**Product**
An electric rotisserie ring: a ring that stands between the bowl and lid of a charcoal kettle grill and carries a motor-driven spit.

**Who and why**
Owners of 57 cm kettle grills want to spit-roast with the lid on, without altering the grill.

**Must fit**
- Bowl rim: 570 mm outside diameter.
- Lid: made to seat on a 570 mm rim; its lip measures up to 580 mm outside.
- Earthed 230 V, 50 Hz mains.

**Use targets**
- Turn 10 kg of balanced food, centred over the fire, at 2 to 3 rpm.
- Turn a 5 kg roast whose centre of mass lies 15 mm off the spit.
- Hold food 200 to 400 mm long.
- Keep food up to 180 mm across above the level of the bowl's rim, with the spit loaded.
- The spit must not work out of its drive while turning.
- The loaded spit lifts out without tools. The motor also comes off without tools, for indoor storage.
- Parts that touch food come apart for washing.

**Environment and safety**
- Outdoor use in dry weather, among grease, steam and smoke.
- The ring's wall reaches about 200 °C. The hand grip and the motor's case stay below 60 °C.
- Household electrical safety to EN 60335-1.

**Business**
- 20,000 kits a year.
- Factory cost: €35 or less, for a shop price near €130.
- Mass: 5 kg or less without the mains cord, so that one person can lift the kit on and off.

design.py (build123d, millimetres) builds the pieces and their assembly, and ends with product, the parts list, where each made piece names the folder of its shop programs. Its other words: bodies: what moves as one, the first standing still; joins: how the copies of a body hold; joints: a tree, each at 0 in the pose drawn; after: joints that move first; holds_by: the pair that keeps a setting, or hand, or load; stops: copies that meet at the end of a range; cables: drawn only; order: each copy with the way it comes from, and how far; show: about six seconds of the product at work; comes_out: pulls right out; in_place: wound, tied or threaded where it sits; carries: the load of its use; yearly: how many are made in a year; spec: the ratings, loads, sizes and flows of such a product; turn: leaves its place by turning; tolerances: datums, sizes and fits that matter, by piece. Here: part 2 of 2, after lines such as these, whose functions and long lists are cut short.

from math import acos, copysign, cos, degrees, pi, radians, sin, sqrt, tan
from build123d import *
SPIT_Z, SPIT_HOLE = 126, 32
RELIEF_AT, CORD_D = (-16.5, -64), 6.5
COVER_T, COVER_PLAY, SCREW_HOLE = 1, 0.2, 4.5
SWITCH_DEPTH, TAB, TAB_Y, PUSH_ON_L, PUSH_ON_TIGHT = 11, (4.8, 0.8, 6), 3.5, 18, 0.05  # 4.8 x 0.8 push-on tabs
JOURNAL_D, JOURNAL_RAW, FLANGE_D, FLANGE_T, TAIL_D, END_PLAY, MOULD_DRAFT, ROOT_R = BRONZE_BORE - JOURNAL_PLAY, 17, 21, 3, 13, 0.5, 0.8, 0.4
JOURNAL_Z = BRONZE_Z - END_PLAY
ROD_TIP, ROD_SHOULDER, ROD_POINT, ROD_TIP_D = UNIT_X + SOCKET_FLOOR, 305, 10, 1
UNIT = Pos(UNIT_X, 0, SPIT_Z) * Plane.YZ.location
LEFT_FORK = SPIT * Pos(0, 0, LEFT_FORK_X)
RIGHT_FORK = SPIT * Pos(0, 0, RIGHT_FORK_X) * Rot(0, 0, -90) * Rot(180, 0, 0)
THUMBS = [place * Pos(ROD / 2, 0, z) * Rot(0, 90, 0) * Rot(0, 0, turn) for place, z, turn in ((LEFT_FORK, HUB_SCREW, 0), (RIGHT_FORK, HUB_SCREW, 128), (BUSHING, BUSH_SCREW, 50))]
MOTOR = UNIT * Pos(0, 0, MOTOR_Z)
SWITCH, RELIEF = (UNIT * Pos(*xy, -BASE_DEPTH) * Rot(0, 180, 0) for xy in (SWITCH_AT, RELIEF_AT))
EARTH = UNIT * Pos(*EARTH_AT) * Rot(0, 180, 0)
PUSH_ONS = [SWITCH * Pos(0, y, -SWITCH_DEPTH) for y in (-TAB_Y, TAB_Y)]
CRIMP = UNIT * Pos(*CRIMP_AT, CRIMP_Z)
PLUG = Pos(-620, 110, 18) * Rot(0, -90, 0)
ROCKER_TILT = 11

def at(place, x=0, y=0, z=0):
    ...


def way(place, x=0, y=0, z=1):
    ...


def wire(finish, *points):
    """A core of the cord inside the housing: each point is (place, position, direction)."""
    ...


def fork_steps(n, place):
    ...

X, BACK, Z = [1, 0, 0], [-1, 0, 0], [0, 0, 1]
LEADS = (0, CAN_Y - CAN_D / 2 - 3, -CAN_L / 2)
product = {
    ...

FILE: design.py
    "cables": [
        {"d": CORD_D, "finish": "black rubber", "through": [["frame", at(RELIEF, z=-8), BACK], ["frame", at(RELIEF, z=10), BACK], ["frame", [-460, 4, 57], [-1, 0.9, -0.1]], ["frame", at(PLUG), BACK]]},
        wire("brown plastic", (RELIEF, (0, 0, -7), (0, 0, -1)), (UNIT, (-6, -59.5, -8), (1, 0, 0.5)), (UNIT, (12, -66, -5), (1, -0.5, 0)), (PUSH_ONS[0], (0, 0, -PUSH_ON_L), (0, 0, 1))),
        wire("brown plastic", (PUSH_ONS[1], (0, 0, -PUSH_ON_L), (0, 0, -1)), (UNIT, (24, -46, -6), (0, 1, 0)), (UNIT, (10, -47, -28), (-0.5, 0, -1)), (MOTOR, (3, *LEADS[1:]), (0, 1, 0))),
        wire("blue plastic", (RELIEF, (0, 0, -7), (0, 0, -1)), (UNIT, (-28, -46, -18), (-0.3, 1, 0.5)), (UNIT, (-30, -26, -5), (0, 1, 0)), (CRIMP, (-1, 0, 0), (0, 0, -1))),
        wire("blue plastic", (CRIMP, (1, 0, 0), (0, 0, 1)), (UNIT, (-22, -25, -5), (1, -1, 0)), (UNIT, (-4, -47, -28), (0, -0.3, -1)), (MOTOR, (-3, *LEADS[1:]), (0, 1, 0))),
        wire("green plastic", (RELIEF, (0, 0, -7), (0, 0, -1)), (UNIT, (-33, -58, -22), (0, 0, 1)), (UNIT, (-28, -71, -8), (1, -0.5, 0.5)), (EARTH, (0, -12, COVER_T + 2), (0, 1, 0))),
    ],
    "order": [
        {"put": ["Ring-1"]},
        {"put": ["Bracket-1"], "from": BACK, "travel": 30},
        {"put": ["Bolt-1", "Bolt-2"], "from": X, "travel": 30},
        {"put": ["Flange nut-1", "Flange nut-2"], "from": BACK, "travel": 25},
        {"group": "gear motor", "steps": [{"put": ["Gear motor-1", "Motor shaft-1"]}, {"put": ["Coupling-1"], "from": X, "travel": 20}]},
        # The cord's cores are 150 mm long: once through the wall they hang out of the mouth, where their terminals are crimped on
        {"group": "case", "steps": [
            {"put": ["Housing-1"]},
            {"put": ["Case insert-1", "Case insert-2", "Case insert-3"], "from": X, "travel": 15},
            {"put": ["Switch-1", "Switch rocker-1"], "from": BACK, "travel": 45},
            {"put": ["Strain relief-1"], "from": BACK, "travel": 35}]},
        {"group": "drive", "steps": [
            {"put": ["Cover-1"]},
            {"put": ["Earth stud-1", "Standoff-1", "Standoff-2"], "from": X, "travel": 30},
            {"put": ["Bronze bush-1"], "from": BACK, "travel": 45},
            {"put": ["@gear motor"], "from": BACK, "travel": 50},
            {"put": ["Motor washer-1", "Motor washer-2"], "from": BACK, "travel": 35},
            {"put": ["Motor screw-1", "Motor screw-2"], "from": BACK, "travel": 35},
            # Wired with the case lying open beside it
            {"put": ["Earth tag-1"], "from": BACK, "travel": 15},
            {"put": ["Lock washer-4"], "from": BACK, "travel": 15},
            {"put": ["Earth nut-1"], "from": BACK, "travel": 15},
            {"put": ["Crimp connector-1"], "from": [0, -1, 0], "travel": 25},
            {"put": ["Cable tie-1"], "in_place": "tied"}]},
        {"group": "motor unit", "steps": [
            {"put": ["@case"]},
            {"put": ["Push-on terminal-1", "Push-on terminal-2"], "from": X, "travel": 35},
            {"put": ["@drive"], "from": X, "travel": 60},
            {"put": ["Spacer-1", "Spacer-2", "Spacer-3"], "from": X, "travel": 25},
            {"put": ["Motor plate-1"], "from": X, "travel": 20},
            {"put": ["Lock washer-1", "Lock washer-2", "Lock washer-3"], "from": X, "travel": 15},
            {"put": ["Case screw-1", "Case screw-2", "Case screw-3"], "from": X, "travel": 40}]},
        {"put": ["@motor unit"], "from": Z, "travel": 120},
        {"put": ["Plug-1"], "from": Z, "travel": 40},  # it comes moulded on the cord, which goes in with the strain relief
        {"group": "left fork", "steps": fork_steps(1, LEFT_FORK)},
        {"group": "right fork", "steps": fork_steps(2, RIGHT_FORK)},
        {"group": "counterweight", "steps": [{"put": ["Weight arm-1"]}, *[{"put": [copy], "from": [0, 0, -1], "travel": 15} for copy in ("Weight nut-1", "Counterweight-1")]]},
        {"group": "handle", "steps": [{"put": ["Handle insert-1"]}, {"put": ["Handle-1"], "from": X, "travel": 25}]},  # moulded round the insert, not pushed on
        {"group": "spit", "steps": [
            {"put": ["Spit rod-1"]},
            {"put": ["Bushing-1"], "from": X, "travel": 90},
            {"put": ["Thumbscrew-3"], "from": way(THUMBS[2]), "travel": 15},
            {"put": ["Collar-1"], "from": X, "travel": 50},
            {"put": ["@counterweight"], "from": X, "travel": 30},
            {"put": ["@handle"], "from": X, "travel": 25},
            {"put": ["@right fork"], "from": BACK, "travel": 540},
            {"put": ["@left fork"], "from": BACK, "travel": 320}]},
        {"put": ["@spit"], "turn": {"at": [ROD_TIP + 2 * ROD_POINT, 0, SPIT_Z], "axis": [0, -1, 0], "angle": 0.4}, "path": [[105, 0, 0.7], [0, 0, 150]]},
    ],
    "show": [{"move": {"switch": 2 * ROCKER_TILT}, "seconds": 0.5}, {"move": {"spit": 360}, "seconds": 5, "steady": True}, {"move": {"switch": 0}, "seconds": 0.5}],
    "carries": [{"on": ["Fork hub-1", "Fork hub-2"], "newtons": 98}],  # a 10 kg roast, which lies on the rod and the prongs
    "tolerances": {"Coupling": {"datums": [[JOURNAL_D / 2, 0, 0], [(JOURNAL_D + FLANGE_D) / 4, 0, JOURNAL_Z]], "features": [{"at": [JOURNAL_D / 2, 0, 0], "size": "h9", "ra": 0.8}]}},
    "spec": {"volts": 230, "watts": 4, "grams": 4000, "loads": [{"joint": "spit", "newton_metres": 0.8}]},
}
